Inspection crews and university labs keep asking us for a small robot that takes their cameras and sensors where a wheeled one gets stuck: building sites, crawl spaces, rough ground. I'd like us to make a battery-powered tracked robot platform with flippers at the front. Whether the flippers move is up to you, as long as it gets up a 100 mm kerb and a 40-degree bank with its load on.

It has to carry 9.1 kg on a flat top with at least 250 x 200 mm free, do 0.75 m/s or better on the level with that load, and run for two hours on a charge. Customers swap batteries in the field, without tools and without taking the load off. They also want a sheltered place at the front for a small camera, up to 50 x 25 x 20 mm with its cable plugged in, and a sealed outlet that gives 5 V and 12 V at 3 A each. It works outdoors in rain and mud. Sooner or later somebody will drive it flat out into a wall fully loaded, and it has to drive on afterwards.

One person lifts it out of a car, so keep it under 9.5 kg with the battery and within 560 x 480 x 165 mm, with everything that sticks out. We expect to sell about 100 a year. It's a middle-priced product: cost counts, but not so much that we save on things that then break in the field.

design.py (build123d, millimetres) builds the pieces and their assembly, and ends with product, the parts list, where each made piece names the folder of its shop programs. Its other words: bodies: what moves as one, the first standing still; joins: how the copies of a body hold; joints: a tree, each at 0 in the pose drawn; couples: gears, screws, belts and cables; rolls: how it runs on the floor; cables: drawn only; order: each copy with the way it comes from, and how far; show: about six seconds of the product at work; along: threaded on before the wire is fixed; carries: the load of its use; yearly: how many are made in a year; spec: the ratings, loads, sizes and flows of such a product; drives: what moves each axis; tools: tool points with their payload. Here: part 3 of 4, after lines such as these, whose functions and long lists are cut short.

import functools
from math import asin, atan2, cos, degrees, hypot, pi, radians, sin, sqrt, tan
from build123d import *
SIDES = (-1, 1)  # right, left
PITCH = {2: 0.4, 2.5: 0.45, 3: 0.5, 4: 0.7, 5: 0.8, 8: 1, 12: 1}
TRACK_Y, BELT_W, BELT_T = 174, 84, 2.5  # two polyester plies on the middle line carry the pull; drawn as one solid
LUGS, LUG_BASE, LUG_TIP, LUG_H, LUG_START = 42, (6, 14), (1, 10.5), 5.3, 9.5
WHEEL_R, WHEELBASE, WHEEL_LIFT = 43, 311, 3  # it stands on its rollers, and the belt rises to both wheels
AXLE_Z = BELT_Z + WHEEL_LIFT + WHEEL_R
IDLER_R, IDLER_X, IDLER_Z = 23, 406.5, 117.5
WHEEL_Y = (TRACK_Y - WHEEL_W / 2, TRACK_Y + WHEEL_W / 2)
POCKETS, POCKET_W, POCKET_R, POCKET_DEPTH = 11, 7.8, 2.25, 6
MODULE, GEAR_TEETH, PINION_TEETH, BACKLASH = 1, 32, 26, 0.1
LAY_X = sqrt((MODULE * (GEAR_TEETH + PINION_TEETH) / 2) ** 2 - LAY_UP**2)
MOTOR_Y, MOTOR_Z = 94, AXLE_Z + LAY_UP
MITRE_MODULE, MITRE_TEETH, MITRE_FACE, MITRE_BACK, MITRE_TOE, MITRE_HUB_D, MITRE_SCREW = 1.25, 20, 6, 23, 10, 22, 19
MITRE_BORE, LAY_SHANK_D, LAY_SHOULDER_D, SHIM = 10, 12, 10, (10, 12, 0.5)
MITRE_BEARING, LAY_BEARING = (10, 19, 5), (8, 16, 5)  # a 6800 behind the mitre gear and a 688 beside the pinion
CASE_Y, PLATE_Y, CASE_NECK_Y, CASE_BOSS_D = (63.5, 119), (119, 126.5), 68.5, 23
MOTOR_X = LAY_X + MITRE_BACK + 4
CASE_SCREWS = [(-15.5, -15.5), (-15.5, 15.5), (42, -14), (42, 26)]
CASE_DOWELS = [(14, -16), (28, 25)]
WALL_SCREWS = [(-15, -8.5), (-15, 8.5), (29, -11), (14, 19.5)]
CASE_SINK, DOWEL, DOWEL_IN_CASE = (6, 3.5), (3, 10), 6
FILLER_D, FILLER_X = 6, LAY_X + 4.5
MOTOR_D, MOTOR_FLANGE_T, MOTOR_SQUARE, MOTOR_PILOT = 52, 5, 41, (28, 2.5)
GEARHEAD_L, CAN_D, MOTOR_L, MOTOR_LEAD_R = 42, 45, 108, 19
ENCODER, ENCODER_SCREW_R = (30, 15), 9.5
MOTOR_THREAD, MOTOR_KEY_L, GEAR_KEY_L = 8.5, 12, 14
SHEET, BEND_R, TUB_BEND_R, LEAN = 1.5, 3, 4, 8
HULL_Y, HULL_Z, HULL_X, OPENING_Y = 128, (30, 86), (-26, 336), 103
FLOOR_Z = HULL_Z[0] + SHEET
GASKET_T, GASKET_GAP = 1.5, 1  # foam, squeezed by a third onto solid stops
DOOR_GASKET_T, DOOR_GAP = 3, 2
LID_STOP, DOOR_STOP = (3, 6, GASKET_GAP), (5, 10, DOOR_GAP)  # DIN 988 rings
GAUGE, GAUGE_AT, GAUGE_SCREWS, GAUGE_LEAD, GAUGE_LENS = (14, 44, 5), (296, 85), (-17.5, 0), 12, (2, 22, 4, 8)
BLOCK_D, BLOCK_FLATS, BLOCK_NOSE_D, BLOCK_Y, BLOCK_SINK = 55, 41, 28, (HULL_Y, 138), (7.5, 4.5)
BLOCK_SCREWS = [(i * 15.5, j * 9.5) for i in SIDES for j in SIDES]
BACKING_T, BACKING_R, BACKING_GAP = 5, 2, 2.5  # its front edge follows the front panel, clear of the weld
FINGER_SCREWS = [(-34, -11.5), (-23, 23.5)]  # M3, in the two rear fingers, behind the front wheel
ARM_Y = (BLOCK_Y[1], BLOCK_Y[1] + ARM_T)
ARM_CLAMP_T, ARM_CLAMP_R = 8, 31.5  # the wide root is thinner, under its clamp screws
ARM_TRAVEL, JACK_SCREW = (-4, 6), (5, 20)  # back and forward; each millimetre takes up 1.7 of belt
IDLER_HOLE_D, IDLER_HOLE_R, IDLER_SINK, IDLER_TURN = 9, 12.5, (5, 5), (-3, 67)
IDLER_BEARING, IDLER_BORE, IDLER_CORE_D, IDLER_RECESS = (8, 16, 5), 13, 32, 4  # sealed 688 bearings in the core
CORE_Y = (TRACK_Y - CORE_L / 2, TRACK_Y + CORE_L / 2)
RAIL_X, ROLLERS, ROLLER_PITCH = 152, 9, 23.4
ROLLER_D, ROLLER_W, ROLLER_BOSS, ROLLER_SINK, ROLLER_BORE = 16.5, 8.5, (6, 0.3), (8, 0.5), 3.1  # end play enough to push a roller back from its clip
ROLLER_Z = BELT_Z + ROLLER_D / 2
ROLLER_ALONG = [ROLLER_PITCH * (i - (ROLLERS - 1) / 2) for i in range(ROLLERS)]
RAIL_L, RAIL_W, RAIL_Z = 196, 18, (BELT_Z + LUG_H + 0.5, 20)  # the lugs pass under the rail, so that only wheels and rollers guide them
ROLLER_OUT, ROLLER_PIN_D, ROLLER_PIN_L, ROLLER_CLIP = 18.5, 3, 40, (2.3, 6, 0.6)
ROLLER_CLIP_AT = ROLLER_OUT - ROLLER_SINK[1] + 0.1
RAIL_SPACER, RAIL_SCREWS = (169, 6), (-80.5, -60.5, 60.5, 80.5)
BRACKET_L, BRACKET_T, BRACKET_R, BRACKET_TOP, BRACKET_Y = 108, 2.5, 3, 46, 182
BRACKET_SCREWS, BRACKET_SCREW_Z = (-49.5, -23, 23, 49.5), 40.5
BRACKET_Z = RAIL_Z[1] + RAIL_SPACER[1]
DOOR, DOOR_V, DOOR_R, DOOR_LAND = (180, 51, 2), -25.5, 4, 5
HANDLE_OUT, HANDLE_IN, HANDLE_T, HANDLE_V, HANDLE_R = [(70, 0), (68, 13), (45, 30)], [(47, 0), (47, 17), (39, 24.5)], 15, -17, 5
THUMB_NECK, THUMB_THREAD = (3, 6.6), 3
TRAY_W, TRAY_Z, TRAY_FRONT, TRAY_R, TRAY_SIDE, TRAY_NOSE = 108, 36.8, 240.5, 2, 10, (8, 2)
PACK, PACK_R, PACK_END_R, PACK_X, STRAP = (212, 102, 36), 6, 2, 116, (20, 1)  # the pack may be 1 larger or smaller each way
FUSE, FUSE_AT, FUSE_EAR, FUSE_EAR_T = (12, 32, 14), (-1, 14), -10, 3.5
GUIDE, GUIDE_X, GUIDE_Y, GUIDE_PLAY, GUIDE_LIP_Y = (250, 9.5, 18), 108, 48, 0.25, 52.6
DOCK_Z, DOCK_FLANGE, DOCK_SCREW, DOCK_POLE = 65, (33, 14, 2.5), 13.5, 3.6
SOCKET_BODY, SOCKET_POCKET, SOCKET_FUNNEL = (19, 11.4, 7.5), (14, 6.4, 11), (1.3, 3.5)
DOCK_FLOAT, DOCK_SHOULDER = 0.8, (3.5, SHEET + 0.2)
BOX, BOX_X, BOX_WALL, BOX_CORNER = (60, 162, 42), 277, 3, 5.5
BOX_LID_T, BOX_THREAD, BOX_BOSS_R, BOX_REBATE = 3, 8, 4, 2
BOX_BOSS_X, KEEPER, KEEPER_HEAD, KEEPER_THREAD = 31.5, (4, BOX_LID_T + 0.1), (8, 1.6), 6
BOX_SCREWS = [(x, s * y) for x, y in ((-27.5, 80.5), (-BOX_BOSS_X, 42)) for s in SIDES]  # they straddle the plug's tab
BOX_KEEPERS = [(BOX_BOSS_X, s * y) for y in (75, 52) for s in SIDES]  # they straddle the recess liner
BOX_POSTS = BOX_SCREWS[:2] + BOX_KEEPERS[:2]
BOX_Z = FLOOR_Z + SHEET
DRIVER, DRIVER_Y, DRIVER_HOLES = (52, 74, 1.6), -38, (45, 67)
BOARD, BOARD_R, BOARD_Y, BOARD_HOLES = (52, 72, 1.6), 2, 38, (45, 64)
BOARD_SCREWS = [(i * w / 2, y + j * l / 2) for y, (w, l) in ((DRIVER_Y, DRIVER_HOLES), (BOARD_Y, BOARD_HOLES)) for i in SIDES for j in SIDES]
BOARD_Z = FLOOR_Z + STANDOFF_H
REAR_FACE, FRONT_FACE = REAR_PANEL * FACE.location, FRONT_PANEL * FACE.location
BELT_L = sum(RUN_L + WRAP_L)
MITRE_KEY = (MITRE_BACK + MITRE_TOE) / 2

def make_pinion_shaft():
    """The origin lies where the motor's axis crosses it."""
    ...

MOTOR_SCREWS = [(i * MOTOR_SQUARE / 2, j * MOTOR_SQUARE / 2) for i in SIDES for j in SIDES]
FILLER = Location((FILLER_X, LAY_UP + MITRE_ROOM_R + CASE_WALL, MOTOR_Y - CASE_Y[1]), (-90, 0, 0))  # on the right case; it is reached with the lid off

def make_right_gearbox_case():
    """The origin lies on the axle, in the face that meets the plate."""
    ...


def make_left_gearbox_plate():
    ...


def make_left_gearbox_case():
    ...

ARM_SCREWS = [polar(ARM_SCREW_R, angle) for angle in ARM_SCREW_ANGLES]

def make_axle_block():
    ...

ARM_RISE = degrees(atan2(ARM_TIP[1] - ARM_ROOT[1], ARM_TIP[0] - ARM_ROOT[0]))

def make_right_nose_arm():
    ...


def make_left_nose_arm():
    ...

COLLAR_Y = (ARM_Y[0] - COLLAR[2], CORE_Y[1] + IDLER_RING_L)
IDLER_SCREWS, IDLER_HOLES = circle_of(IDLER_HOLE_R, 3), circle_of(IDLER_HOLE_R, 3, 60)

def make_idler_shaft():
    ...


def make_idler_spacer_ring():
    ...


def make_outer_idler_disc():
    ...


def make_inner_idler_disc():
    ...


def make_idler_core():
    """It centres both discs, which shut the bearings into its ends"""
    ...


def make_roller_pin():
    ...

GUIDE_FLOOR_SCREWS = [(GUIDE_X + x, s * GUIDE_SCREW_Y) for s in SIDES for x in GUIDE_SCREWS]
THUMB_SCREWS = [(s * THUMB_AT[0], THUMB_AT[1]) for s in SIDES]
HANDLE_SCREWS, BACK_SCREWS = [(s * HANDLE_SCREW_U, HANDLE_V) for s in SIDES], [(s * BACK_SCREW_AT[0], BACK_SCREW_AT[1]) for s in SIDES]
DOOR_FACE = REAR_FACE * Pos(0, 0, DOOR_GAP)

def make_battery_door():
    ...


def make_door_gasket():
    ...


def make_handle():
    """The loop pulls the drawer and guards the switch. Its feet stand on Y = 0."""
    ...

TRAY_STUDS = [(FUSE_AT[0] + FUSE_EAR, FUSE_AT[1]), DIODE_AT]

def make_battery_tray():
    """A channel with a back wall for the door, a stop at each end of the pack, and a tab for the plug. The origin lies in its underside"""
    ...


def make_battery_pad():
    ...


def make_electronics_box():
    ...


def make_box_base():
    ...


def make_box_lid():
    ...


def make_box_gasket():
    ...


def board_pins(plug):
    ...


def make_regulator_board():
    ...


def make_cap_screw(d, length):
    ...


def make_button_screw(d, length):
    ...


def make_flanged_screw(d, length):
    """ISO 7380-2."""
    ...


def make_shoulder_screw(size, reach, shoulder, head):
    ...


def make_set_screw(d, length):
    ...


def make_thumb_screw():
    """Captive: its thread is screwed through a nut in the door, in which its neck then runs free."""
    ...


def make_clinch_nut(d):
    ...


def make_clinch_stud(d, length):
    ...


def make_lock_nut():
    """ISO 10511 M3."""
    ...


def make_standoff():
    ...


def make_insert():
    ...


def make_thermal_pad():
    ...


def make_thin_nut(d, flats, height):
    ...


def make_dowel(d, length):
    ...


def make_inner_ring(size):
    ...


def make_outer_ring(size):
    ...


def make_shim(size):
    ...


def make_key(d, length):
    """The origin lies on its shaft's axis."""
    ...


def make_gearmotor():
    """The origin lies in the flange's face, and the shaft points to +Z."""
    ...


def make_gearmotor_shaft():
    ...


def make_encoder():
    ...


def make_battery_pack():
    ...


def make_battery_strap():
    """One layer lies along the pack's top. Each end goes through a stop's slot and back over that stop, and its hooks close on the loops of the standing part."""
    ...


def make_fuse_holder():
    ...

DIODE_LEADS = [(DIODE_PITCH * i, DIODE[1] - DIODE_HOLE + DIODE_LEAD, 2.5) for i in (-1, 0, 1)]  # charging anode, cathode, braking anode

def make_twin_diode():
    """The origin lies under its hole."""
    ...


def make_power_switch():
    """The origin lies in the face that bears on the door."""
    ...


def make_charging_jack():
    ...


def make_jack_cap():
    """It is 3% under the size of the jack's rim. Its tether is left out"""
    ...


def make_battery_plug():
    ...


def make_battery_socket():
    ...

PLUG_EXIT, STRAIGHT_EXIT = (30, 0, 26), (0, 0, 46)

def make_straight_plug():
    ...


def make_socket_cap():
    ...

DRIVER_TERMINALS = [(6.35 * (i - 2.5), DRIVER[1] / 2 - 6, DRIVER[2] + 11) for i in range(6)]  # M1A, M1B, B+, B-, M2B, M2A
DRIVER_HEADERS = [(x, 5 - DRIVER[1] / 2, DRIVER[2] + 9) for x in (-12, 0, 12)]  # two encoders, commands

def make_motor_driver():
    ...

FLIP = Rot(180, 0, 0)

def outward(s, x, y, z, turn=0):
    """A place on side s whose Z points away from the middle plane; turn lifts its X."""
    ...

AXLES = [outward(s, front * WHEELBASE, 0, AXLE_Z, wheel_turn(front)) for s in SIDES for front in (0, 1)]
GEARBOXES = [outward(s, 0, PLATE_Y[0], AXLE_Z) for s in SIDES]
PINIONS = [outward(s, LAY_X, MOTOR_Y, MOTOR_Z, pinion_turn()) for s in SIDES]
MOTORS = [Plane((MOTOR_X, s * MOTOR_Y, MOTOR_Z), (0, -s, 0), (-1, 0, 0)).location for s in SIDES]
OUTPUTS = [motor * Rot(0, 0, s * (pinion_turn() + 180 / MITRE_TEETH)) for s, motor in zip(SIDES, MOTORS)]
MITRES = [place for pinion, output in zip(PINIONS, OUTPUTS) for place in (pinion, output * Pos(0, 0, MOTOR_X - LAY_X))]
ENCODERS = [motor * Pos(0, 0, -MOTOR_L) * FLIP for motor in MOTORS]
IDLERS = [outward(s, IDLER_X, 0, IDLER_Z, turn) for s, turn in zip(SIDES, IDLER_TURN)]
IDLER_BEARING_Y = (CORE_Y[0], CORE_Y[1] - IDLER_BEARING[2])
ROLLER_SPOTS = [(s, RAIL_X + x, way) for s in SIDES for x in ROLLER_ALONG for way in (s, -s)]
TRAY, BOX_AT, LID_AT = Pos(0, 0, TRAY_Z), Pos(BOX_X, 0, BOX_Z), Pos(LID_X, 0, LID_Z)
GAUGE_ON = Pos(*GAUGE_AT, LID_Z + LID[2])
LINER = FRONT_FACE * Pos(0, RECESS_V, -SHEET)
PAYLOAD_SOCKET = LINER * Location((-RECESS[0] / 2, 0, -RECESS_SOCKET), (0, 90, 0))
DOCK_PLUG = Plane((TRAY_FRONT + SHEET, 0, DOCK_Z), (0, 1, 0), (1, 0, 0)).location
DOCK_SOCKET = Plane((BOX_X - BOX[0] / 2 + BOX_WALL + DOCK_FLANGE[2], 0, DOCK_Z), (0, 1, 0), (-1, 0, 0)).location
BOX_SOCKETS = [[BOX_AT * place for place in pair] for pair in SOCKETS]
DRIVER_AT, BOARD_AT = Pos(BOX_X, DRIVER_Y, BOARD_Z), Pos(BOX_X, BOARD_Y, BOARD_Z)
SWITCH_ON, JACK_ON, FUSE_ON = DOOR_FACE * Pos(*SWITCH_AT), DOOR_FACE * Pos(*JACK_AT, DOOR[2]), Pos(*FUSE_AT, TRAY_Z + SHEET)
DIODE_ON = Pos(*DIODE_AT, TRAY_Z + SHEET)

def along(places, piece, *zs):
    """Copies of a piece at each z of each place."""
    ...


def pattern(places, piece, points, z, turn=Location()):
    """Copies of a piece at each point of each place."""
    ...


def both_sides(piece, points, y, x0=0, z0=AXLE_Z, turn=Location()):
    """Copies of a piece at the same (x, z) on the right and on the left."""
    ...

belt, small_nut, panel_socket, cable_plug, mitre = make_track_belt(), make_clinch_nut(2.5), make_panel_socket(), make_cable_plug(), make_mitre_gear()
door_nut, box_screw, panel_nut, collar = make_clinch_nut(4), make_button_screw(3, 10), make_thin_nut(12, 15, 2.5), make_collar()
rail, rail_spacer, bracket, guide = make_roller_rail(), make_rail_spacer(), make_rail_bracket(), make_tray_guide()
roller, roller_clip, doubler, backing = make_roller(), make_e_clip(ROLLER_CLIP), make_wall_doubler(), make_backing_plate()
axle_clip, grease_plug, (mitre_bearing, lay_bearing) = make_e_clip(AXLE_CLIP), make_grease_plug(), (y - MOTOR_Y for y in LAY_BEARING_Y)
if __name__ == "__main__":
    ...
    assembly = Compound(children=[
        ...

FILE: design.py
        GEARBOXES[1] * make_left_gearbox_plate(),  # Left gearbox plate-1
        GEARBOXES[0] * make_right_gearbox_case(),  # Right gearbox case-1
        GEARBOXES[1] * make_left_gearbox_case(),  # Left gearbox case-1
        *[Pos(FILLER_X, s * MOTOR_Y, AXLE_Z + FILLER.position.Y) * grease_plug for s in SIDES],  # Grease plug
        *both_sides(make_dowel(*DOWEL), CASE_DOWELS, CASE_Y[1] - DOWEL_IN_CASE + 0.5),  # Case dowel
        *both_sides(make_cap_screw(3, 10), CASE_SCREWS, PLATE_Y[1] - CASE_SINK[1]),  # Case screw, thread lock
        *both_sides(make_button_screw(4, 8), WALL_SCREWS, HULL_Y),  # Gearbox screw, thread lock
        *along(PINIONS, make_pinion_shaft(), 0),  # Pinion shaft
        *along(PINIONS, make_inner_ring(LAY_BEARING), lay_bearing),  # Pinion bearing inner ring
        *along(PINIONS, make_outer_ring(LAY_BEARING), lay_bearing),  # Pinion bearing outer ring
        *along(PINIONS, make_inner_ring(MITRE_BEARING), mitre_bearing),  # Mitre bearing inner ring
        *along(PINIONS, make_outer_ring(MITRE_BEARING), mitre_bearing),  # Mitre bearing outer ring
        *along(PINIONS, make_shim(SHIM), -MITRE_BACK - SHIM[2]),  # Mitre shim
        *along(MITRES, mitre, 0),  # Mitre gear
        *along(MITRES, make_key(MITRE_BORE, MOTOR_KEY_L), -MITRE_KEY),  # Mitre key
        *pattern(MITRES, make_set_screw(4, 6), [(0, MITRE_BORE / 2 + 6)], -MITRE_SCREW, Rot(-90, 0, 0)),  # Mitre set screw, thread lock
        *along(MOTORS, make_gearmotor(), 0),  # Gearmotor
        *along(OUTPUTS, make_gearmotor_shaft(), 0),  # Gearmotor shaft
        *pattern(MOTORS, make_cap_screw(3, 10), MOTOR_SCREWS, -MOTOR_FLANGE_T, FLIP),  # Motor screw, thread lock
        *along(ENCODERS, make_encoder(), 0),  # Encoder
        *pattern(ENCODERS, make_button_screw(2.5, 8), [(0, s * ENCODER_SCREW_R) for s in SIDES], 3),  # Encoder screw
        *both_sides(make_axle_block(), [(WHEELBASE, 0)], PLATE_Y[0]),  # Axle block
        *[Location((WHEELBASE, s * (HULL_Y - SHEET - BACKING_T / 2) + BACKING_T / 2, AXLE_Z), (90, 0, 0)) * backing for s in SIDES],  # Backing plate
        *both_sides(make_cap_screw(4, 12), BLOCK_SCREWS, BLOCK_Y[1] - BLOCK_SINK[1], WHEELBASE),  # Block screw, thread lock
        *both_sides(make_button_screw(3, 6), FINGER_SCREWS, HULL_Y, WHEELBASE),  # Finger screw, thread lock
        outward(-1, WHEELBASE, ARM_Y[1], AXLE_Z, ARM_RISE) * make_right_nose_arm(),  # Right nose arm-1
        outward(1, WHEELBASE, ARM_Y[1], AXLE_Z, ARM_RISE) * make_left_nose_arm(),  # Left nose arm-1
        *both_sides(make_flanged_screw(4, 16), ARM_SCREWS, ARM_Y[0] + ARM_CLAMP_T, WHEELBASE),  # Arm screw, thread lock
        *both_sides(make_set_screw(*JACK_SCREW), [(BLOCK_NOSE_D / 2 + JACK_SCREW[1], 0)], ARM_Y[0] + ARM_CLAMP_T / 2, WHEELBASE, turn=Rot(0, 90, 0)),  # Tension screw, thread lock
        *along(IDLERS, make_idler_shaft(), COLLAR_Y[0]),  # Idler shaft
        *along(IDLERS, make_inner_ring(IDLER_BEARING), *IDLER_BEARING_Y),  # Idler bearing inner ring
        *along(IDLERS, make_outer_ring(IDLER_BEARING), *IDLER_BEARING_Y),  # Idler bearing outer ring
        *along(IDLERS, make_idler_core(), TRACK_Y),  # Idler core
        *along(IDLERS, make_outer_idler_disc(), WHEEL_Y[1]),  # Outer idler disc
        *pattern(IDLERS, make_inner_idler_disc(), [(0, 0)], WHEEL_Y[0], FLIP),  # Inner idler disc
        *pattern(IDLERS, make_cap_screw(2.5, 35), IDLER_SCREWS, WHEEL_Y[1] - IDLER_SINK[1]),  # Idler screw
        *along(IDLERS, make_idler_spacer_ring(), CORE_Y[1]),  # Idler spacer ring
        *[outward(s, IDLER_X, y, IDLER_Z, 85) * collar for s in SIDES for y in COLLAR_Y],  # Shaft collar
        *[Location((RAIL_X, s * TRACK_Y, ROLLER_Z), (90, 0, 0)) * rail for s in SIDES],  # Roller rail
        *[Pos(RAIL_X, s * TRACK_Y, RAIL_Z[1]) * rail_spacer for s in SIDES],  # Rail spacer
        *[Location((RAIL_X, s * HULL_Y, BRACKET_Z), (0, 0, 90 - 90 * s)) * bracket for s in SIDES],  # Rail bracket
        *pattern([Pos(RAIL_X, s * TRACK_Y) for s in SIDES], make_button_screw(2.5, 12), [(x, 0) for x in RAIL_SCREWS], BRACKET_Z),  # Rail screw, thread lock
        *pattern([Pos(RAIL_X, s * TRACK_Y) for s in SIDES], make_button_screw(2.5, 8), [(x, 0) for x in BRACKET_SCREWS], BRACKET_Z + BRACKET_T),  # Spacer screw
        *both_sides(make_button_screw(2.5, 8), [(x, 0) for x in BRACKET_SCREWS], HULL_Y + BRACKET_T, RAIL_X, BRACKET_SCREW_Z),  # Bracket screw, thread lock
        *both_sides(make_roller_pin(), [(x, 0) for x in ROLLER_ALONG], TRACK_Y, RAIL_X, ROLLER_Z),  # Roller pin
        *[outward(way, x, way * s * TRACK_Y + ROLLER_OUT, ROLLER_Z) * roller for s, x, way in ROLLER_SPOTS],  # Roller
        *[outward(way, x, way * s * TRACK_Y + ROLLER_CLIP_AT, ROLLER_Z) * roller_clip for s, x, way in ROLLER_SPOTS],  # Roller clip

        *[Location((GUIDE_X, s * GUIDE_Y, FLOOR_Z), (0, 0, 90 - 90 * s)) * guide for s in SIDES],  # Tray guide
        *pattern([Location()], make_insert(), GUIDE_FLOOR_SCREWS, FLOOR_Z, FLIP),  # Guide insert
        *pattern([Location()], make_button_screw(3, 6), GUIDE_FLOOR_SCREWS, HULL_Z[0], FLIP),  # Floor screw
        *pattern([Pos(BOX_X, 0)], box_screw, BOX_POSTS, HULL_Z[0], FLIP),  # Box floor screw
        TRAY * make_battery_tray(),  # Battery tray-1
        DOOR_FACE * make_battery_door(),  # Battery door-1
        DOOR_FACE * Pos(0, 0, -DOOR_GASKET_T) * make_door_gasket(),  # Door gasket-1
        *pattern([DOOR_FACE], make_shim(DOOR_STOP), THUMB_SCREWS, -DOOR_GAP),  # Door stop ring
        DOOR_FACE * Location((0, HANDLE_V, DOOR[2]), (90, 0, 0)) * make_handle(),  # Handle-1
        *pattern([DOOR_FACE], make_button_screw(4, 8), HANDLE_SCREWS, 0, FLIP),  # Handle screw, thread lock
        *pattern([DOOR_FACE], make_clinch_nut(3), BACK_SCREWS, -SHEET, FLIP),  # Tray nut
        *pattern([DOOR_FACE], make_button_screw(3, 6), BACK_SCREWS, DOOR[2]),  # Tray screw, thread lock
        *pattern([DOOR_FACE], door_nut, THUMB_SCREWS, DOOR[2]),  # Keeper nut
        *pattern([DOOR_FACE], make_thumb_screw(), THUMB_SCREWS, DOOR[2] + 2),  # Thumb screw
        TRAY * Pos(PACK_X, 0, SHEET) * make_battery_pack(),  # Battery pack-1
        TRAY * Location((PACK_X + PACK[0] / 2, 0, SHEET + PACK[2] / 2), (0, 90, 0)) * make_battery_pad(),  # Battery pad-1
        TRAY * Pos(PACK_X, 0) * make_battery_strap(),  # Battery strap-1
        *pattern([TRAY], make_clinch_stud(3, 10), TRAY_STUDS, 0),  # Tray stud
        FUSE_ON * make_fuse_holder(),  # Fuse holder-1
        DIODE_ON * make_twin_diode(),  # Twin diode-1
        *pattern([TRAY], make_lock_nut(), TRAY_STUDS, SHEET + FUSE_EAR_T),  # Stud nut
        SWITCH_ON * make_power_switch(),  # Power switch-1
        SWITCH_ON * Pos(0, 0, DOOR[2]) * panel_nut,  # Panel nut-1
        JACK_ON * make_charging_jack(),  # Charging jack-1
        JACK_ON * Pos(0, 0, -DOOR[2] - SHEET) * FLIP * make_thin_nut(8, 13, 4),  # Jack nut-1
        JACK_ON * make_jack_cap(),  # Jack cap-1
        DOCK_PLUG * make_battery_plug(),  # Battery plug-1
        DOCK_SOCKET * make_battery_socket(),  # Battery socket-1
        *pattern([DOCK_PLUG], make_shoulder_screw(2.5, DOCK_FLANGE[2], DOCK_SHOULDER, (7.5, 1.6)), [(s * DOCK_SCREW, 0) for s in SIDES], -DOCK_SHOULDER[1], FLIP),  # Plug screw
        *pattern([DOCK_SOCKET], make_button_screw(2.5, 6), [(s * DOCK_SCREW, 0) for s in SIDES], DOCK_FLANGE[2] + BOX_WALL),  # Socket screw
        BOX_AT * Pos(0, 0, -SHEET) * make_box_base(),  # Box base-1
        *pattern([BOX_AT], make_standoff(), BOARD_SCREWS, -SHEET),  # Board standoff
        *pattern([BOX_AT], make_thermal_pad(), [(0, DRIVER_Y), (0, BOARD_Y)], 0),  # Thermal pad
        BOX_AT * make_electronics_box(),  # Electronics box-1
        BOX_AT * Pos(0, 0, BOX[2] - GASKET_T) * make_box_gasket(),  # Box gasket-1
        BOX_AT * Pos(0, 0, BOX[2]) * make_box_lid(),  # Box lid-1
        *pattern([BOX_AT], box_screw, BOX_SCREWS, BOX[2] + BOX_LID_T),  # Box screw
        *pattern([BOX_AT], make_shoulder_screw(3, KEEPER_THREAD, KEEPER, KEEPER_HEAD), BOX_KEEPERS, BOX[2] + KEEPER[1]),  # Box lid keeper
        DRIVER_AT * make_motor_driver(),  # Motor driver-1
        BOARD_AT * make_regulator_board(),  # Regulator board-1
        *pattern([Pos(BOX_X, 0)], make_button_screw(3, 6), BOARD_SCREWS, BOARD_Z + BOARD[2]),  # Board screw
        *along(BOX_SOCKETS[0], panel_socket, 0),  # Motor socket
        *along(BOX_SOCKETS[1], panel_socket, 0),  # Encoder socket
        *along(BOX_SOCKETS[2], panel_socket, 0),  # Accessory socket
        *pattern(sum(BOX_SOCKETS, []), panel_nut, [(0, 0)], -BOX_WALL, FLIP),  # Socket nut
        *along(BOX_SOCKETS[0], cable_plug, 0),  # Motor plug
        *along(BOX_SOCKETS[1], make_straight_plug(), 0),  # Encoder plug
        *along(BOX_SOCKETS[2], cable_plug, 0),  # Accessory plug
        PAYLOAD_SOCKET * panel_socket,  # Payload socket-1
        PAYLOAD_SOCKET * make_socket_cap(),  # Socket cap-1
        PAYLOAD_SOCKET * Pos(0, 0, -SHEET) * FLIP * panel_nut,  # Panel nut-2
    ])


# ---------------------------------------------------------------- the product

HANDS = ("right", "left")
WHEELS = [f"{hand} {end} wheel" for hand in HANDS for end in ("drive", "front")]
ROLLER_NAMES = [f"{hand} roller {i + 1} {row}" for hand in HANDS for i in range(ROLLERS) for row in ("outer", "inner")]
BLACK, ACETAL = "#2b2c33 hard anodised aluminium", "#303136 plastic"


def one(name, k=0):
    return f"{name}-{k + 1}"


def some(name, count, k=0):
    """The k-th run of so many copies."""
    return [one(name, k * count + i) for i in range(count)]


def made(material, finish, *names):
    return {name: {"folder": name.lower().replace(" ", "_"), "material": material, "finish": finish} for name in names}


def standard(finish, sizes):
    return {name: {"bought": size, "finish": finish} for name, size in sizes.items()}


def unit(name, finish, material, grams, *threads):
    return {"bought": name, "finish": finish, "material": material, "grams": grams, **({"threads": list(threads)} if threads else {})}


def thread(d, start, end, male=False):
    return {"male": male, "d": d, "pitch": PITCH[d], "from": list(start), "to": list(end)}


def socket(kind):
    return unit(f"M12 x 1 panel socket, {kind}", "nickel", "brass C360", 9, thread(12, (0, 0, 0), (0, 0, -7), True), thread(12, (0, 0, 3), (0, 0, 11), True))


def plug(kind, form="angled"):
    return unit(f"M12 x 1 {form} screw-locked plug, {kind}", "black plastic", "PA6", 12, thread(12, (0, 0, 4), (0, 0, 11)))


# 350 g of motor and 400 g of steel planetary head with its shaft
GEARMOTOR = "brushed DC gear motor 52 mm, 24 V 50 W 4000 rpm, planetary head 18:1, 1.9 N m rated, with suppression capacitors"
# Made to order by a belt fabricator, to 0.5% of its length; 670 N stretch it by 1%, and it is set to 60 N
BELT = f"endless two-ply chevron conveyor belt {BELT_W} x {BELT_T} x {BELT_L:.0f}, polyester carcass of 8 N/mm, hot-spliced, with {LUGS} riveted polyurethane lugs"
POWER, HYBRID = "T-coded, 12 A", "Y-coded, 4 poles of 6 A and 4 for signals"
GAUGE_UNIT = "8-segment LED charge gauge 25.6 V 0.2 W"
DOCK_THREADS = [thread(2.5, (s * DOCK_SCREW, 0, 0), (s * DOCK_SCREW, 0, DOCK_FLANGE[2])) for s in SIDES]
PIECES = {
    **made("aluminium 6061-T4", BLACK, "Rear panel", "Front panel", "Recess liner", "Recess cheek"),
    **made("aluminium 5052-H32", BLACK, "Rail bracket", "Battery tray"),
    **made("aluminium 6061-T6", "#454650 hard anodised aluminium", "Lid"),
    **made("aluminium 6061-T6", BLACK, "Hull tub", "Battery door", "Handle", "Right nose arm", "Left nose arm", "Axle block", "Wheel hub", "Roller rail", "Load rail"),
    **made("aluminium 6061-T6", "aluminium", "Right gearbox plate", "Left gearbox plate", "Right gearbox case", "Left gearbox case", "Backing plate",
           "Wall doubler", "Box base", "Bearing spacer", "Gear spacer", "Idler spacer ring"),
    **made("stainless steel 303", "stainless steel", "Axle", "Front axle", "Roller pin"),
    **made("stainless steel 420", "stainless steel", "Idler shaft"),
    **made("case-hardening steel 16MnCr5", "steel", "Axle gear", "Pinion shaft"),
    **made("acetal (POM)", ACETAL, "Outer wheel disc", "Inner wheel disc", "Outer idler disc", "Inner idler disc", "Idler core", "Roller", "Rail spacer"),
    **made("HDPE", ACETAL, "Sprocket ring", "Tray guide"),
    **made("foam", "black foam", "Lid gasket", "Door gasket", "Box gasket", "Battery pad"),
    **made("PC", "light grey plastic", "Electronics box"),
    **made("PC", "clear", "Box lid"),
    **made("FR4", "green plastic", "Regulator board"),
    **standard("stainless steel", {
        "Lid nut": "CLINCH M2.5", "Tray nut": "CLINCH M3", "Door nut": "CLINCH M4", "Keeper nut": "CLINCH M4", "Tray stud": "STUD M3x10", "Stud nut": "ISO10511 M3",
        "Board standoff": "STANDOFF M3x6", "Jack nut": "ISO4035 M8x1",
        "Hub screw, thread lock": "ISO10642 M3x10", "Gauge screw": "ISO4762 M2x6", "Case screw, thread lock": "ISO4762 M3x10",
        "Motor screw, thread lock": "ISO4762 M3x10", "Block screw, thread lock": "ISO4762 M4x12", "Idler screw": "ISO4762 M2.5x35",
        "Tension screw, thread lock": "ISO4026 M5x20", "Gearbox screw, thread lock": "ISO7380 M4x8", "Handle screw, thread lock": "ISO7380 M4x8", "Floor screw": "ISO7380 M3x6",
        "Box screw": "ISO7380 M3x10", "Box floor screw": "ISO7380 M3x10", "Tray screw, thread lock": "ISO7380 M3x6", "Board screw": "ISO7380 M3x6", "Rail screw, thread lock": "ISO7380 M2.5x12",
        "Spacer screw": "ISO7380 M2.5x8", "Encoder screw": "ISO7380 M2.5x8", "Bracket screw, thread lock": "ISO7380 M2.5x8",
        "Finger screw, thread lock": "ISO7380 M3x6", "Socket screw": "ISO7380 M2.5x6", "Mitre set screw, thread lock": "ISO4026 M4x6", "Cross pin": "ISO2338 3x18",
        "Case dowel": "ISO2338 3x10", "Axle clip": "DIN6799 8",
        "Axle bearing inner ring": "BEARING 6900", "Axle bearing outer ring": "BEARING 6900", "Pinion bearing inner ring": "BEARING 688",
        "Pinion bearing outer ring": "BEARING 688", "Mitre bearing inner ring": "BEARING 6800", "Mitre bearing outer ring": "BEARING 6800",
        "Idler bearing inner ring": "BEARING 688", "Idler bearing outer ring": "BEARING 688"}),
    **standard("blackened steel", {"Rim screw": "ISO4762 M2x35", "Wheel screw, thread lock": "ISO7380 M4x16"}),
    **standard("brass", {"Roller clip": "DIN6799 2.3", "Guide insert": "INSERT M3x4"}),
    "Lid screw, thread lock": unit("countersunk screw ISO 14581 M2.5 x 6", "stainless steel", "stainless steel 304", 0.3, thread(2.5, (0, 0, -1.2), (0, 0, -6), True)),
    "Load rail screw, thread lock": unit("countersunk screw ISO 14581 M2.5 x 12", "stainless steel", "stainless steel 304", 0.5, thread(2.5, (0, 0, -1.2), (0, 0, -12), True)),
    "Arm screw, thread lock": unit("flanged button head screw ISO 7380-2 M4 x 16", "stainless steel", "stainless steel 304", 2.3, thread(4, (0, 0, 0), (0, 0, -16), True)),
    "Plug screw": unit("shoulder screw M2.5, shoulder 3.5 x 1.7, with locking patch", "stainless steel", "stainless steel 303", 0.8,
                       thread(2.5, (0, 0, -DOCK_SHOULDER[1]), (0, 0, -DOCK_SHOULDER[1] - DOCK_FLANGE[2]), True)),
    "Box lid keeper": unit("shoulder screw M3, shoulder 4 x 3.1, with locking patch", "stainless steel", "stainless steel 303", 1.2,
                           thread(3, (0, 0, -KEEPER[1]), (0, 0, -KEEPER[1] - KEEPER_THREAD), True)),
    "Grease plug": unit("push-in blanking plug for a 6 mm hole, oil-proof", "black rubber", "rubber NBR", 0.2),
    "Track belt": unit(BELT, "#4a4945 rubber", "rubber EPDM", 330),
    "Bearing circlip": {**unit("circlip DIN 472 22 x 1", "blackened steel", "spring steel", 1), "flexible": True},
    "Axle seal": unit("shaft lip seal 13 x 20 x 4", "black rubber", "rubber NBR", 1),
    "Mitre shim": unit("shim ring 10 x 12 x 0.5", "steel", "steel C45", 0.1),
    "Lid stop ring": unit("shim ring DIN 988 3 x 6 x 1", "stainless steel", "stainless steel 304", 0.2),
    "Door stop ring": unit("support ring DIN 988 5 x 10 x 2", "stainless steel", "stainless steel 304", 0.9),
    "Gear key": unit("parallel key DIN 6885 A 3 x 3 x 14", "steel", "steel C45", 0.9),
    "Mitre key": unit("parallel key DIN 6885 A 3 x 3 x 12", "steel", "steel C45", 0.8),
    "Mitre gear": unit("hardened steel mitre gear, module 1.25, 20 teeth, 10 mm keyed bore", "steel", "case-hardening steel 16MnCr5", 31,
                       thread(4, (0, MITRE_HUB_D / 2, -MITRE_SCREW), (0, MITRE_BORE / 2, -MITRE_SCREW))),
    "Gearmotor": unit(GEARMOTOR, "zinc steel", "steel DC01", 730, *[thread(2.5, (0, s * ENCODER_SCREW_R, -MOTOR_L), (0, s * ENCODER_SCREW_R, 6 - MOTOR_L)) for s in SIDES]),
    "Gearmotor shaft": unit(GEARMOTOR, "steel", "steel C45", 23),
    "Encoder": unit("optical encoder 5 V, 500 counts, two channels and index", "black plastic", "PC", 12),
    "Shaft collar": unit("two-piece clamp collar 5 x 16 x 9 with its screws", "aluminium", "aluminium 7075-T6", 4),
    "Thumb screw": unit("captive knurled thumb screw M4 x 10 with a relieved shank", "blackened steel", "stainless steel 303", 7,
                        thread(4, (0, 0, -THUMB_NECK[1]), (0, 0, -THUMB_NECK[1] - THUMB_THREAD), True)),
    "Panel nut": unit("panel nut M12 x 1", "nickel", "brass C360", 2, thread(12, (0, 0, 0), (0, 0, 2.5))),
    "Socket nut": unit("panel nut M12 x 1", "nickel", "brass C360", 2, thread(12, (0, 0, 0), (0, 0, 2.5))),
    "Socket cap": unit("sealing cap M12 x 1, IP67", "black plastic", "PA6", 1, thread(12, (0, 0, 4), (0, 0, 11))),
    "Charging jack": unit("sealed DC jack 5.5 x 2.1, 5 A, IP67, with O-ring", "nickel", "brass C360", 4, thread(8, (0, 0, 0), (0, 0, -8), True)),
    "Jack cap": unit("tethered sealing cap for a 5.5 mm DC jack", "black rubber", "rubber EPDM", 0.5),
    "Twin diode": unit("twin Schottky diode MBRF30100CT, common cathode, 2 x 15 A 100 V, insulated TO-220F", "black plastic", "bakelite", 2),
    "Thermal pad": unit("thermal pad 44 x 24 x 5, 3 W/m K, self-adhesive", "grey rubber", "silicone", 13),
    "Battery pack": unit("LiFePO4 battery pack 25.6 V 6.4 Ah 164 Wh with protection board and thermistor", "blue plastic", "PVC", 1250),
    "Battery strap": unit("hook-and-loop strap 20 x 350, loops with a hook patch at each end", "black fabric", "fabric", 4.5),
    "Fuse holder": unit("two-way mini blade fuse holder with a 20 A and a 5 A fuse, 32 V", "black plastic", "PA6", 9),
    "Power switch": unit("sealed toggle switch 20 A 28 V DC", "chrome", "bakelite", 22, thread(12, (0, 0, 0), (0, 0, 8), True)),
    "Battery plug": unit("blind-mate drawer connector, floating plug, 2 poles of 30 A", "black plastic", "PA6", 6, *DOCK_THREADS),
    "Battery socket": unit("blind-mate drawer connector, socket with funnel, 2 poles of 30 A", "black plastic", "PA6", 6, *DOCK_THREADS),
    "Motor driver": unit("two-channel motor driver 34 V 30 A with overvoltage braking and encoder, PWM, analogue, serial and USB inputs", "aluminium", "FR4", 62),
    "Charge gauge": unit(GAUGE_UNIT, ACETAL, "ABS", 5, *[thread(2, (0, y, 0), (0, y, GAUGE[2])) for y in GAUGE_SCREWS]),
    "Gauge LED bar": unit(GAUGE_UNIT, "#cfc97a plastic", "PC", 0.2),
    "Motor socket": socket(POWER), "Encoder socket": socket("5 poles"), "Accessory socket": socket(HYBRID), "Payload socket": socket(HYBRID),
    "Motor plug": plug(POWER), "Encoder plug": plug("5 poles", "straight"), "Accessory plug": plug(HYBRID),
}

PLATES, CASES, ARMS = ([one(f"{hand.title()} {name}") for hand in HANDS] for name in ("gearbox plate", "gearbox case", "nose arm"))
HOUSINGS = [PLATES[0], one("Axle block"), PLATES[1], one("Axle block", 1)]
AXLE_NAMES = [one(name, k) for k in (0, 1) for name in ("Axle", "Front axle")]
WHEEL_PIECES = ("Bearing spacer", "Gear spacer", "Axle clip", "Cross pin", "Wheel hub", "Inner wheel disc", "Sprocket ring", "Outer wheel disc", "Wheel screw, thread lock")
BODIES = {"hull": [one("Hull tub")]}
for w, wheel in enumerate(WHEELS):
    BODIES[wheel] = ([one(name, w) for name in WHEEL_PIECES] + some("Axle bearing inner ring", 2, w) + some("Hub screw, thread lock", 3, w) + some("Rim screw", POCKETS, w)
                     + [one(name, w // 2) for name in (("Front axle",) if w % 2 else ("Axle", "Axle gear", "Gear key"))])
for k, hand in enumerate(HANDS):
    mitres = [[one(name, 2 * k + i) for name in ("Mitre gear", "Mitre key", "Mitre set screw, thread lock")] for i in (0, 1)]
    BODIES[f"{hand} pinion"] = [one(name, k) for name in ("Pinion shaft", "Mitre shim", "Pinion bearing inner ring", "Mitre bearing inner ring")] + mitres[0]
    BODIES[f"{hand} motor shaft"] = [one("Gearmotor shaft", k), *mitres[1]]
    BODIES[f"{hand} idler"] = [*[one(name, k) for name in ("Idler core", "Outer idler disc", "Inner idler disc")], *some("Idler bearing outer ring", 2, k), *some("Idler screw", 3, k)]
    BODIES[f"{hand} thumb screw"] = [one("Thumb screw", 1 - k)]
BODIES.update({name: [one("Roller", i)] for i, name in enumerate(ROLLER_NAMES)})
BODIES["battery drawer"] = ([one(name) for name in ("Battery tray", "Battery door", "Door gasket", "Handle", "Battery pack", "Battery pad", "Battery strap", "Fuse holder", "Twin diode",
                                                    "Power switch", "Panel nut", "Charging jack", "Jack nut", "Jack cap", "Battery plug")]
                            + [copy for name in ("Door stop ring", "Keeper nut", "Handle screw, thread lock", "Tray nut", "Tray screw, thread lock", "Tray stud", "Stud nut", "Plug screw")
                               for copy in some(name, 2)])


def hinge(name, at, axis=(0, 1, 0)):
    return {"name": name, "type": "hinge", "on": "hull", "moves": name, "at": list(at), "axis": list(axis)}


def way_of(place, direction=(0, 0, 1), length=1):
    """A direction of that place, in the product's frame."""
    return [round(v * length, 4) for v in (place * Pos(*direction)).position - place.position]


REARWARD = way_of(REAR_FACE)
UNSCREWED = 5 * 360  # turns that free a thumb screw from the hull; it stays in the door
JOINTS = [
    *[hinge(wheel, (w % 2 * WHEELBASE, SIDES[w // 2] * TRACK_Y, AXLE_Z)) for w, wheel in enumerate(WHEELS)],
    *[hinge(f"{hand} pinion", (LAY_X, s * MOTOR_Y, MOTOR_Z)) for s, hand in zip(SIDES, HANDS)],
    *[hinge(f"{hand} motor shaft", (MOTOR_X, s * MOTOR_Y, MOTOR_Z), (1, 0, 0)) for s, hand in zip(SIDES, HANDS)],
    *[hinge(f"{hand} idler", (IDLER_X, s * TRACK_Y, IDLER_Z)) for s, hand in zip(SIDES, HANDS)],
    *[hinge(name, (x, s * TRACK_Y + way * (ROLLER_OUT - ROLLER_W / 2), ROLLER_Z)) for name, (s, x, way) in zip(ROLLER_NAMES, ROLLER_SPOTS)],
    *[{"name": f"{hand} thumb screw", "type": "screw", "on": "hull", "moves": f"{hand} thumb screw", "at": list((DOOR_FACE * Pos(*point)).position), "axis": REARWARD,
       "pitch": PITCH[4], "range": [0, UNSCREWED], "comes_out": True} for hand, point in zip(HANDS, THUMB_SCREWS[::-1])],
    {"name": "battery drawer", "type": "slide", "on": "hull", "moves": "battery drawer", "at": [PACK_X, 0, TRAY_Z], "axis": [-1, 0, 0], "range": [0, 290], "comes_out": True,
     "after": {f"{hand} thumb screw": UNSCREWED for hand in HANDS}},
]
COUPLES = []
for k, (s, hand) in enumerate(zip(SIDES, HANDS)):
    driven = {"drive": WHEELS[2 * k], "belt": one("Track belt", k)}
    COUPLES += [
        {"follows": f"{hand} pinion", "drive": WHEELS[2 * k], "ratio": -GEAR_TEETH / PINION_TEETH, "between": [one("Pinion shaft", k), one("Axle gear", k)]},
        {"follows": f"{hand} motor shaft", "drive": f"{hand} pinion", "ratio": s, "between": some("Mitre gear", 2, k)[::-1]},
        {"follows": WHEELS[2 * k + 1], "between": some("Sprocket ring", 2, k)[::-1], **driven},
        {"follows": f"{hand} idler", "between": [one("Outer idler disc", k), one("Sprocket ring", 2 * k)], **driven},
        *[{"follows": ROLLER_NAMES[i], "between": [one("Roller", i), one("Sprocket ring", 2 * k)], **driven} for i in range(2 * ROLLERS * k, 2 * ROLLERS * (k + 1))],
    ]

# TIG seams join the panels to the tub before anodising, unbroken from deck to deck round every corner, and are dressed flush; the gaskets and pads are self-adhesive.
# The doublers are bonded with epoxy as well as screwed, and the box's walls are bedded on their base in silicone.
# The nuts are self-clinching: pressing them in forces sheet into an undercut, which isn't drawn
# Seals, cross pins and the bearing rings that are drawn line to line are tight by their own oversize or by a k5 seat
# Gearbox cases, plates and motors, axle blocks, load rails, gauge, battery socket and the screws through floor and wall are bedded in sealant, which isn't drawn
JOINS = [["Rear panel-1", "Hull tub-1", "weld"], ["Front panel-1", "Hull tub-1", "weld"], ["Recess liner-1", "Front panel-1", "weld"],
         ["Lid gasket-1", "Lid-1", "glue"], ["Door gasket-1", "Battery door-1", "glue"], ["Box gasket-1", "Box lid-1", "glue"],
         ["Electronics box-1", "Box base-1", "glue"], ["Jack cap-1", "Charging jack-1", "press"], ["Battery pad-1", "Battery pack-1", "glue"],
         ["Battery strap-1", "Battery tray-1", "tie"], ["Battery strap-1", "Battery pack-1", "tie"]]
for copies, holders, kind in [
    (some("Recess cheek", 2), ["Recess liner-1"], "weld"), (some("Recess cheek", 2), ["Front panel-1"], "weld"),
    (some("Lid nut", 18), ["Hull tub-1"] * 12 + ["Rear panel-1"] * 3 + ["Front panel-1"] * 3, "press"),
    (some("Door nut", 2), ["Rear panel-1"], "press"), (some("Keeper nut", 2), ["Battery door-1"], "press"), (some("Tray nut", 2) + some("Tray stud", 2), ["Battery tray-1"], "press"),
    (some("Board standoff", 8), ["Box base-1"], "press"), (some("Thermal pad", 2), ["Box base-1"], "glue"), (some("Wall doubler", 2), ["Hull tub-1"], "glue"),
    (some("Axle seal", 4), HOUSINGS, "press"), (some("Case dowel", 4), CASES, "press"),
    (some("Axle bearing inner ring", 8), AXLE_NAMES, "press"), (some("Cross pin", 4), AXLE_NAMES, "press"), (some("Axle gear", 2), some("Axle", 2), "press"),
    (some("Pinion bearing inner ring", 2), some("Pinion shaft", 2), "press"), (some("Mitre bearing inner ring", 2), some("Pinion shaft", 2), "press"),
    (some("Grease plug", 2), CASES, "snap"), (some("Guide insert", 6), some("Tray guide", 2), "press"),
    (some("Idler shaft", 2), ARMS, "press"), (some("Idler bearing inner ring", 4), some("Idler shaft", 2), "press"),
    (some("Idler bearing outer ring", 4), some("Idler core", 2), "press"),
    (some("Roller pin", 2 * ROLLERS), some("Roller rail", 2), "press"), (some("Shaft collar", 4), some("Idler shaft", 2), "clamp"),
    (some("Lid stop ring", 18), ["Lid-1"], "glue"), (some("Door stop ring", 2), ["Battery door-1"], "glue"),
]:
    JOINS += [[copy, holders[i * len(holders) // len(copies)], kind] for i, copy in enumerate(copies)]


def put(copies, way=None, travel=30, **more):
    return {"put": [copies] if isinstance(copies, str) else list(copies), **({"from": list(way), "travel": travel} if way else {}), **more}


def group(name, steps, way=None, travel=30, **more):
    return [{"group": name, "steps": steps}, put(f"@{name}", way, travel, **more)]


def bearing(kind, i):
    return [one(f"{kind} bearing inner ring", i), one(f"{kind} bearing outer ring", i)]


ABOVE, BELOW, AHEAD, BEHIND = (0, 0, 1), (0, 0, -1), (1, 0, 0), (-1, 0, 0)


def axle_steps(w):
    s, k, place = SIDES[w // 2], w // 2, AXLES[w]
    out, inside = (0, s, 0), (0, -s, 0)
    keyed = [] if w % 2 else [put(one("Gear key", k), way_of(place, AHEAD), 70), put(one("Axle gear", k), inside)]
    # The bearings are pressed onto the axle by their inner rings, and then slide into the housing with it
    shaft = [put(AXLE_NAMES[w]), put(bearing("Axle", 2 * w + 1), inside, 50), put(one("Bearing spacer", w), inside, 45), put(bearing("Axle", 2 * w), inside)]
    return [put(HOUSINGS[w]), *group(f"{WHEELS[w]} axle", shaft, inside, 80), put(one("Bearing circlip", w), inside),
            put(one("Axle seal", w), out, 45), put(one("Cross pin", w), way_of(place, (0, 1, 0)), 50),
            put(one("Gear spacer", w), inside), *keyed, put(one("Axle clip", w), way_of(place, (0, -1, 0)), 70)]


def mitre_steps(i):
    place = MITRES[i]
    return [put(one("Mitre key", i), way_of(place, AHEAD), 50), put(one("Mitre gear", i), way_of(place, ABOVE if i % 2 else BELOW)),
            put(one("Mitre set screw, thread lock", i), way_of(place, (0, 1, 0)), 50)]


def drive_steps(k):
    s, hand = SIDES[k], HANDS[k]
    out, inside = (0, s, 0), (0, -s, 0)
    pinion = [put(one("Pinion shaft", k)), *mitre_steps(2 * k), put(one("Mitre shim", k), inside), put(bearing("Mitre", k), inside), put(bearing("Pinion", k), out)]
    motor = [put([one("Gearmotor", k), one("Gearmotor shaft", k)]), *mitre_steps(2 * k + 1), put(one("Encoder", k), AHEAD), put(some("Encoder screw", 2, k), AHEAD)]
    # All four gears' teeth are greased before the case is shut on its sealant; the rest of the fill goes in last, under the plug
    return [put(CASES[k]), put(some("Case dowel", 2, k), out), *group(f"{hand} pinion shaft", pinion, out, 70), *group(f"{hand} gearbox plate", axle_steps(2 * k), out),
            put(some("Case screw, thread lock", 4, k), out, 90), *group(f"{hand} gearmotor", motor, AHEAD, 100), put(some("Motor screw, thread lock", 4, k), AHEAD, 140),
            put(one("Grease plug", k), ABOVE)]


def wheel_steps(w):
    s = SIDES[w // 2]
    return [put(one("Inner wheel disc", w)), put(one("Wheel hub", w), (0, s, 0)), put(some("Hub screw, thread lock", 3, w), (0, -s, 0)), put(one("Sprocket ring", w), (0, s, 0), 40),
            put(one("Outer wheel disc", w), (0, s, 0)), put(some("Rim screw", POCKETS, w), (0, s, 0), 45)]


def arm_steps(k):
    out, inside = (0, SIDES[k], 0), (0, -SIDES[k], 0)
    idler = [put(one("Idler core", k)), put(bearing("Idler", 2 * k), inside), put(bearing("Idler", 2 * k + 1), out),
             put(one("Inner idler disc", k), inside), put(one("Outer idler disc", k), out), put(some("Idler screw", 3, k), out, 45)]
    return [put(ARMS[k]), put(one("Tension screw, thread lock", k), AHEAD), put(one("Idler shaft", k), out), put(one("Shaft collar", 2 * k), inside), *group(f"{HANDS[k]} nose idler", idler, out, 60),
            put(one("Idler spacer ring", k), out), put(one("Shaft collar", 2 * k + 1), out)]


def rail_steps(k):
    s, count = SIDES[k], 2 * ROLLERS
    return [put(one("Roller rail", k)), put(some("Roller pin", ROLLERS, k), (0, s, 0), 50), put(some("Roller", count, k)[::2], (0, s, 0)), put(some("Roller", count, k)[1::2], (0, -s, 0)),
            *[put(some("Roller clip", count, k)[row::2], path=[[0, 0, 3 * way], [0, 20 * way, 0]], aside={copy: [0, -0.6 * way, 0] for copy in some("Roller", count, k)[row::2]})
              for row, way in enumerate((s, -s))],
            put(one("Rail spacer", k), ABOVE), put(some("Rail screw, thread lock", 4, k), ABOVE), put(one("Rail bracket", k), ABOVE), put(some("Spacer screw", 4, k), ABOVE)]


def against(way):
    return [-v for v in way]


SOCKET_NAMES = [one(f"{name} socket", k) for name in ("Motor", "Encoder", "Accessory") for k in (0, 1)]
BOX_STEPS = [put("Box base-1"), put(some("Board standoff", 8), BELOW), put(some("Thermal pad", 2), ABOVE), put("Motor driver-1", ABOVE), put("Regulator board-1", ABOVE),
             put(some("Board screw", 8), ABOVE), put("Electronics box-1", ABOVE), put("Battery socket-1", path=[[10, 0, 0], [0, 0, 30]]), put(some("Socket screw", 2), BEHIND),
             *[step for i, place in enumerate(sum(BOX_SOCKETS, []))
               for step in (put(SOCKET_NAMES[i], way_of(place)), put(one("Socket nut", i), path=[way_of(place, BELOW, 7.5), [0, 0, 30]]))],
             put(some("Box lid keeper", 4), ABOVE)]
DOOR_STEPS = [put("Battery door-1"), put(some("Keeper nut", 2), REARWARD), put("Door gasket-1", against(REARWARD)), put(some("Door stop ring", 2), against(REARWARD)),
              put("Power switch-1", against(REARWARD), 40), put("Panel nut-1", REARWARD), put("Charging jack-1", REARWARD), put("Jack cap-1", REARWARD),
              put("Handle-1", REARWARD), put(some("Handle screw, thread lock", 2), against(REARWARD))]
DRAWER_STEPS = [put("Battery tray-1"), put(some("Tray nut", 2), path=[way_of(REAR_FACE, BELOW, 5), [0, 0, 50]]), put(some("Tray stud", 2), BELOW), put("Battery plug-1", AHEAD),
                put(some("Plug screw", 2), path=[[-10, 0, 0], [0, 0, 20]]), *group("door", DOOR_STEPS, REARWARD, 40), put(some("Tray screw, thread lock", 2), REARWARD, 40),
                put("Jack nut-1", path=[way_of(REAR_FACE, BELOW, 11), [0, 0, 50]]), put(["Fuse holder-1", "Twin diode-1"], ABOVE, 50), put(some("Stud nut", 2), ABOVE, 50),
                *group("padded pack", [put("Battery pack-1"), put("Battery pad-1", AHEAD)], ABOVE, 50), put("Battery strap-1", in_place="wound")]
LID_STEPS = [put("Lid-1"), put("Lid gasket-1", BELOW), put(some("Lid stop ring", 18), BELOW), put(["Charge gauge-1", "Gauge LED bar-1"], ABOVE), put(some("Gauge screw", 2), BELOW)]
RECESS_STEPS = [put("Recess liner-1"), *[put(one("Recess cheek", k), way_of(LINER, (0, s, 0))) for k, s in enumerate(SIDES)]]
ORDER = [put("Hull tub-1"), *group("front end", [put("Front panel-1"), *group("recess", RECESS_STEPS, path=[way_of(FRONT_FACE, BELOW, 5), [-50, 0, 0]])], AHEAD, 50), put("Rear panel-1", BEHIND, 40),
         *[put(some("Lid nut", 6, k), path=[[0, 0, -5], [0, -s * 20, 0], [0, 0, 30]]) for k, s in enumerate(SIDES)],
         *[put(some("Lid nut", 3, 4 + k), path=[[0, 0, -3], [-s * 20, 0, 0], [0, 0, 30]]) for k, s in enumerate(SIDES)],
         put(some("Door nut", 2), path=[way_of(REAR_FACE, BELOW, 30), [0, 0, 60]]),
         *[put(one("Wall doubler", k), path=[[0, -s * 40, 0], [0, 0, 60]]) for k, s in enumerate(SIDES)],
         put("Payload socket-1", path=[[0, 20, 0], way_of(FRONT_FACE, ABOVE, 40)]), put("Panel nut-2", path=[[0, -15, 0], [-50, 0, 0], [0, 0, 50]]),
         put("Socket cap-1", path=[[0, 20, 0], way_of(FRONT_FACE, ABOVE, 40)])]
for k, (s, hand) in enumerate(zip(SIDES, HANDS)):
    ORDER += [*group(f"{hand} drive", drive_steps(k), path=[[0, -s * 86, 0], [20, 0, 0], [0, 0, 70]]), put(some("Gearbox screw, thread lock", 4, k), (0, s, 0), 70),
              *group(f"{hand} axle block", axle_steps(2 * k + 1), (0, s, 0)), put(one("Backing plate", k), path=[[0, -s * 30, 0], [-45, 0, 0], [0, 0, 70]]),
              put(some("Block screw, thread lock", 4, k), (0, s, 0), 70), put(some("Finger screw, thread lock", 2, k), (0, s, 0), 70),
              *group(f"{hand} guide", [put(one("Tray guide", k)), put(some("Guide insert", 3, k), BELOW)], path=[[15, 0, 0], [0, 0, 70]])]
ORDER += [*group("electronics", BOX_STEPS, path=[[-12, 0, 0], [0, 0, 70]]), put(some("Floor screw", 6), BELOW),
          put(some("Box floor screw", 4), BELOW),
          *[put(one(f"{name} plug", k), path=[[0, s * 7.5, 0], [-x, 0, 0], [0, -s * 20, 0], [0, 0, 60]]) for k, s in enumerate(SIDES) for name, x in (("Accessory", 78), ("Motor", 40))],
          put(some("Encoder plug", 2), path=[[-8, 0, 0], [0, 0, 60]]),
          # The box's lid goes on and comes off in the robot: its rear edge is lifted until the gasket leaves the rebate, and it slides from under the keepers
          *group("box cover", [put("Box lid-1"), put("Box gasket-1", BELOW)], path=[[-12, 0, 0], [0, 0, 40]],
                 turn={"at": [BOX_X + BOX_BOSS_X, 0, BOX_Z + BOX[2]], "axis": [0, 1, 0], "angle": 1.5}), put(some("Box screw", 4), ABOVE)]
for k, (s, hand) in enumerate(zip(SIDES, HANDS)):
    ORDER += [*group(f"{hand} rail", rail_steps(k), (0, s, 0), 70), put(some("Bracket screw, thread lock", 4, k), (0, s, 0), 80),
              *group(f"{hand} arm", arm_steps(k), (0, s, 0), 80)]
    for w in (2 * k, 2 * k + 1):
        ORDER += [*group(f"built {WHEELS[w]}", wheel_steps(w), (0, s, 0), 60), put(one("Wheel screw, thread lock", w), (0, s, 0), 40)]
# The arm is then swung down, its screws go in through the front wheel's holes, and they are tightened once the tension screw has drawn the belt taut.
ORDER += [put(some("Track belt", 2), in_place="wound"), *[put(some("Arm screw, thread lock", 4, k), (0, s, 0), 90) for k, s in enumerate(SIDES)],
          *group("lid", LID_STEPS, ABOVE, 70), put(some("Lid screw, thread lock", 6), ABOVE, 70),
          put(some("Load rail", 2), ABOVE, 70), put(some("Load rail screw, thread lock", 12), ABOVE, 70),
          *group("drawer", DRAWER_STEPS, BEHIND, 310), put(some("Thumb screw", 2), REARWARD, 40)]


def cable(body, d, colour, *corners):
    """Straight runs through those points, joined by bends of a little over three diameters."""
    corners, through = [Vector(p) for p in corners], []
    ways = [(b - a).normalized() for a, b in zip(corners, corners[1:])]
    for corner, before, after in zip(corners[1:], ways, ways[1:]):
        reach = 3.2 * d * tan(radians(before.get_angle(after)) / 2)
        through += [(corner - before * reach, before), (corner + after * reach, after)]
    through = [(corners[0], ways[0]), *through, (corners[-1], ways[-1])]
    return {"d": d, "finish": f"{colour} rubber", "through": [[body, [round(v, 2) for v in point], [round(v, 4) for v in way]] for point, way in through]}


def on(place, *point):
    return (place * Pos(*point)).position


def shifted(point, **to):
    """That point with other values for x, y or z."""
    return Vector(to.get("x", point.X), to.get("y", point.Y), to.get("z", point.Z))


def drawer_wires():
    """They stay within the pack's height and the bay's width, so that the drawer slides out with them. Their ties are left out"""
    rear, lane, fuse_x, fuse_z = PACK_X - PACK[0] / 2, PACK[1] / 2 + 1.7, FUSE_AT[0], TRAY_Z + SHEET + FUSE[2] / 2
    fuse_out, fuse_in = (Vector(fuse_x, FUSE_AT[1] + s * FUSE[1] / 2, fuse_z) for s in SIDES)
    low_tab, high_tab, charge_fuse = on(SWITCH_ON, -3.15, -7, -18), on(SWITCH_ON, 3.15, 7, -18), on(FUSE_ON, 0, -FUSE[1] / 4, FUSE[2])
    charging, cathode, braking = (on(DIODE_ON, *lead) for lead in DIODE_LEADS)
    bypass = on(SWITCH_ON, -1, 7, -20)
    plus_cup, minus_cup = (on(DOCK_PLUG, s * (DOCK_POLE + 2), 0, -8) for s in SIDES)
    plus, minus = Vector(rear, 44, fuse_z), Vector(rear, 33, DOCK_Z)
    centre, sleeve = ([on(JACK_ON, s * 1.8, 0, z) for z in (-13, -18.5)] for s in SIDES[::-1])
    wire = functools.partial(cable, "battery drawer")
    return [
        wire(3, "red", plus, shifted(plus, x=fuse_x), fuse_in),
        wire(3, "red", fuse_out, fuse_out + (0, -4.5, 0), low_tab + (0, 4.5, 0), low_tab),
        wire(3, "red", high_tab, shifted(high_tab, y=-lane), shifted(plus_cup, y=-lane), plus_cup),
        wire(3, "black", minus, shifted(minus, x=rear - 11), shifted(minus, x=rear - 11, y=lane), shifted(minus_cup, y=lane), minus_cup),
        wire(1.6, "red", *centre, shifted(centre[1], z=DOCK_Z), shifted(charge_fuse, z=DOCK_Z), charge_fuse),
        wire(1.6, "black", *sleeve, shifted(sleeve[1], z=DOCK_Z), (rear, 29, DOCK_Z)),
        wire(1.6, "red", shifted(charging, y=fuse_out.Y), charging),
        wire(2, "red", cathode, shifted(cathode, y=fuse_out.Y)),
        wire(2, "red", braking, braking + (0, 8, 0), shifted(braking + (0, 8, 0), z=bypass.Z), bypass),
    ]

def box_wires():
    terminals, headers = ([on(DRIVER_AT, *p) for p in points] for points in (DRIVER_TERMINALS, DRIVER_HEADERS))
    pins = lambda name: [on(BOARD_AT, *p, BOARD[2]) for p in board_pins(name)]
    back = lambda kind, k, x=0, up=0, z=-10: on(BOX_SOCKETS[kind][k], 0, 0, z) + (x, 0, up)
    into = lambda *socket: [back(*socket, z=-19), back(*socket)]
    wire, wires = functools.partial(cable, "hull"), []
    for s, colour, terminal, pin in zip(SIDES, ("red", "black"), terminals[2:4], pins("supply")):
        cup = on(DOCK_SOCKET, s * DOCK_POLE, 0, -SOCKET_BODY[2] - 4)
        wires += [wire(3, colour, cup, shifted(terminal, z=DOCK_Z), terminal),
                  wire(1.9, colour, terminal + (0, 3.5, 0), terminal + (0, 3.5, 6.5), shifted(pin, z=terminal.Z + 6.5), pin)]
    for k, pair in enumerate((terminals[:2], terminals[4:])):
        wires += [wire(2.2, colour, terminal, shifted(terminal, z=DOCK_Z - 3), *into(0, k, 2 * s, 0)) for s, colour, terminal in zip(SIDES, ("yellow", "blue"), pair)]
    riser, lane, level = [back(1, k, z=-13.4) for k in (0, 1)], BOX_X + 22, BOARD_Z + 17.5
    wires += [wire(1, "grey", back(1, 0), riser[0], shifted(riser[0], z=level), shifted(headers[0], z=level), headers[0]),
              wire(1, "grey", back(1, 1), riser[1], shifted(riser[1], z=level), (lane, 50, level), (lane, -50, level), shifted(headers[1], z=level), headers[1]),
              wire(1, "white", headers[2], shifted(headers[2], z=DOCK_Z - 2.5), back(2, 0, 1, -2.5))]
    wires += [wire(1.3, colour, pin, shifted(pin, z=DOCK_Z + 6), *into(2, 0, 1.5 * (i - 1.5), 1)) for i, (colour, pin) in enumerate(zip(("orange", "black", "violet", "black"), pins("outputs")))]
    return wires + [wire(1, colour, pin, shifted(pin, z=DOCK_Z), back(2, 1, 1.25 * s)) for s, colour, pin in zip(SIDES, ("red", "black"), pins("gauge"))]


def hull_cables():
    wire, wires = functools.partial(cable, "hull"), []
    motor_plugs, encoder_plugs, accessory_plugs = ([on(place, *end) for place in places] for places, end in zip(BOX_SOCKETS, (PLUG_EXIT, STRAIGHT_EXIT, PLUG_EXIT)))
    for k, s in enumerate(SIDES):
        for up, colour in zip(SIDES, ("yellow", "blue")):
            start, tab = motor_plugs[k] + (0, 0, 1.2 * up), on(MOTORS[k], 0, up * s * MOTOR_LEAD_R, -MOTOR_L - 5)
            wires.append(wire(2.2, colour, start, shifted(start, x=216), shifted(tab, x=188), tab))
        start, end = encoder_plugs[k], on(ENCODERS[k], ENCODER[0] / 2 + 2, 0, ENCODER[1] / 2)
        wires.append(wire(3.5, "grey", start, shifted(start, x=end.X), end))
    payload, gauge = on(PAYLOAD_SOCKET, 0, 0, -10), on(GAUGE_ON, 0, GAUGE_LEAD, 0)
    (right, left), loop = accessory_plugs, HULL_Z[1] - 8
    return wires + [wire(5, "black", right, shifted(right, x=333.1), shifted(right, x=333.1, y=-85), shifted(payload, y=-62), payload),
                    wire(2, "black", left, shifted(left, x=331), (331, 55, loop - 7), (317, 55, loop), shifted(gauge, x=317, z=loop), shifted(gauge, z=loop), gauge)]


CABLES = drawer_wires() + box_wires() + hull_cables()


def run(right, left, seconds):
    return {"move": {WHEELS[0]: right, WHEELS[2]: left, "roll": round(radians(right + left) / 2 * (WHEEL_R + BELT_T / 2))}, "seconds": seconds}
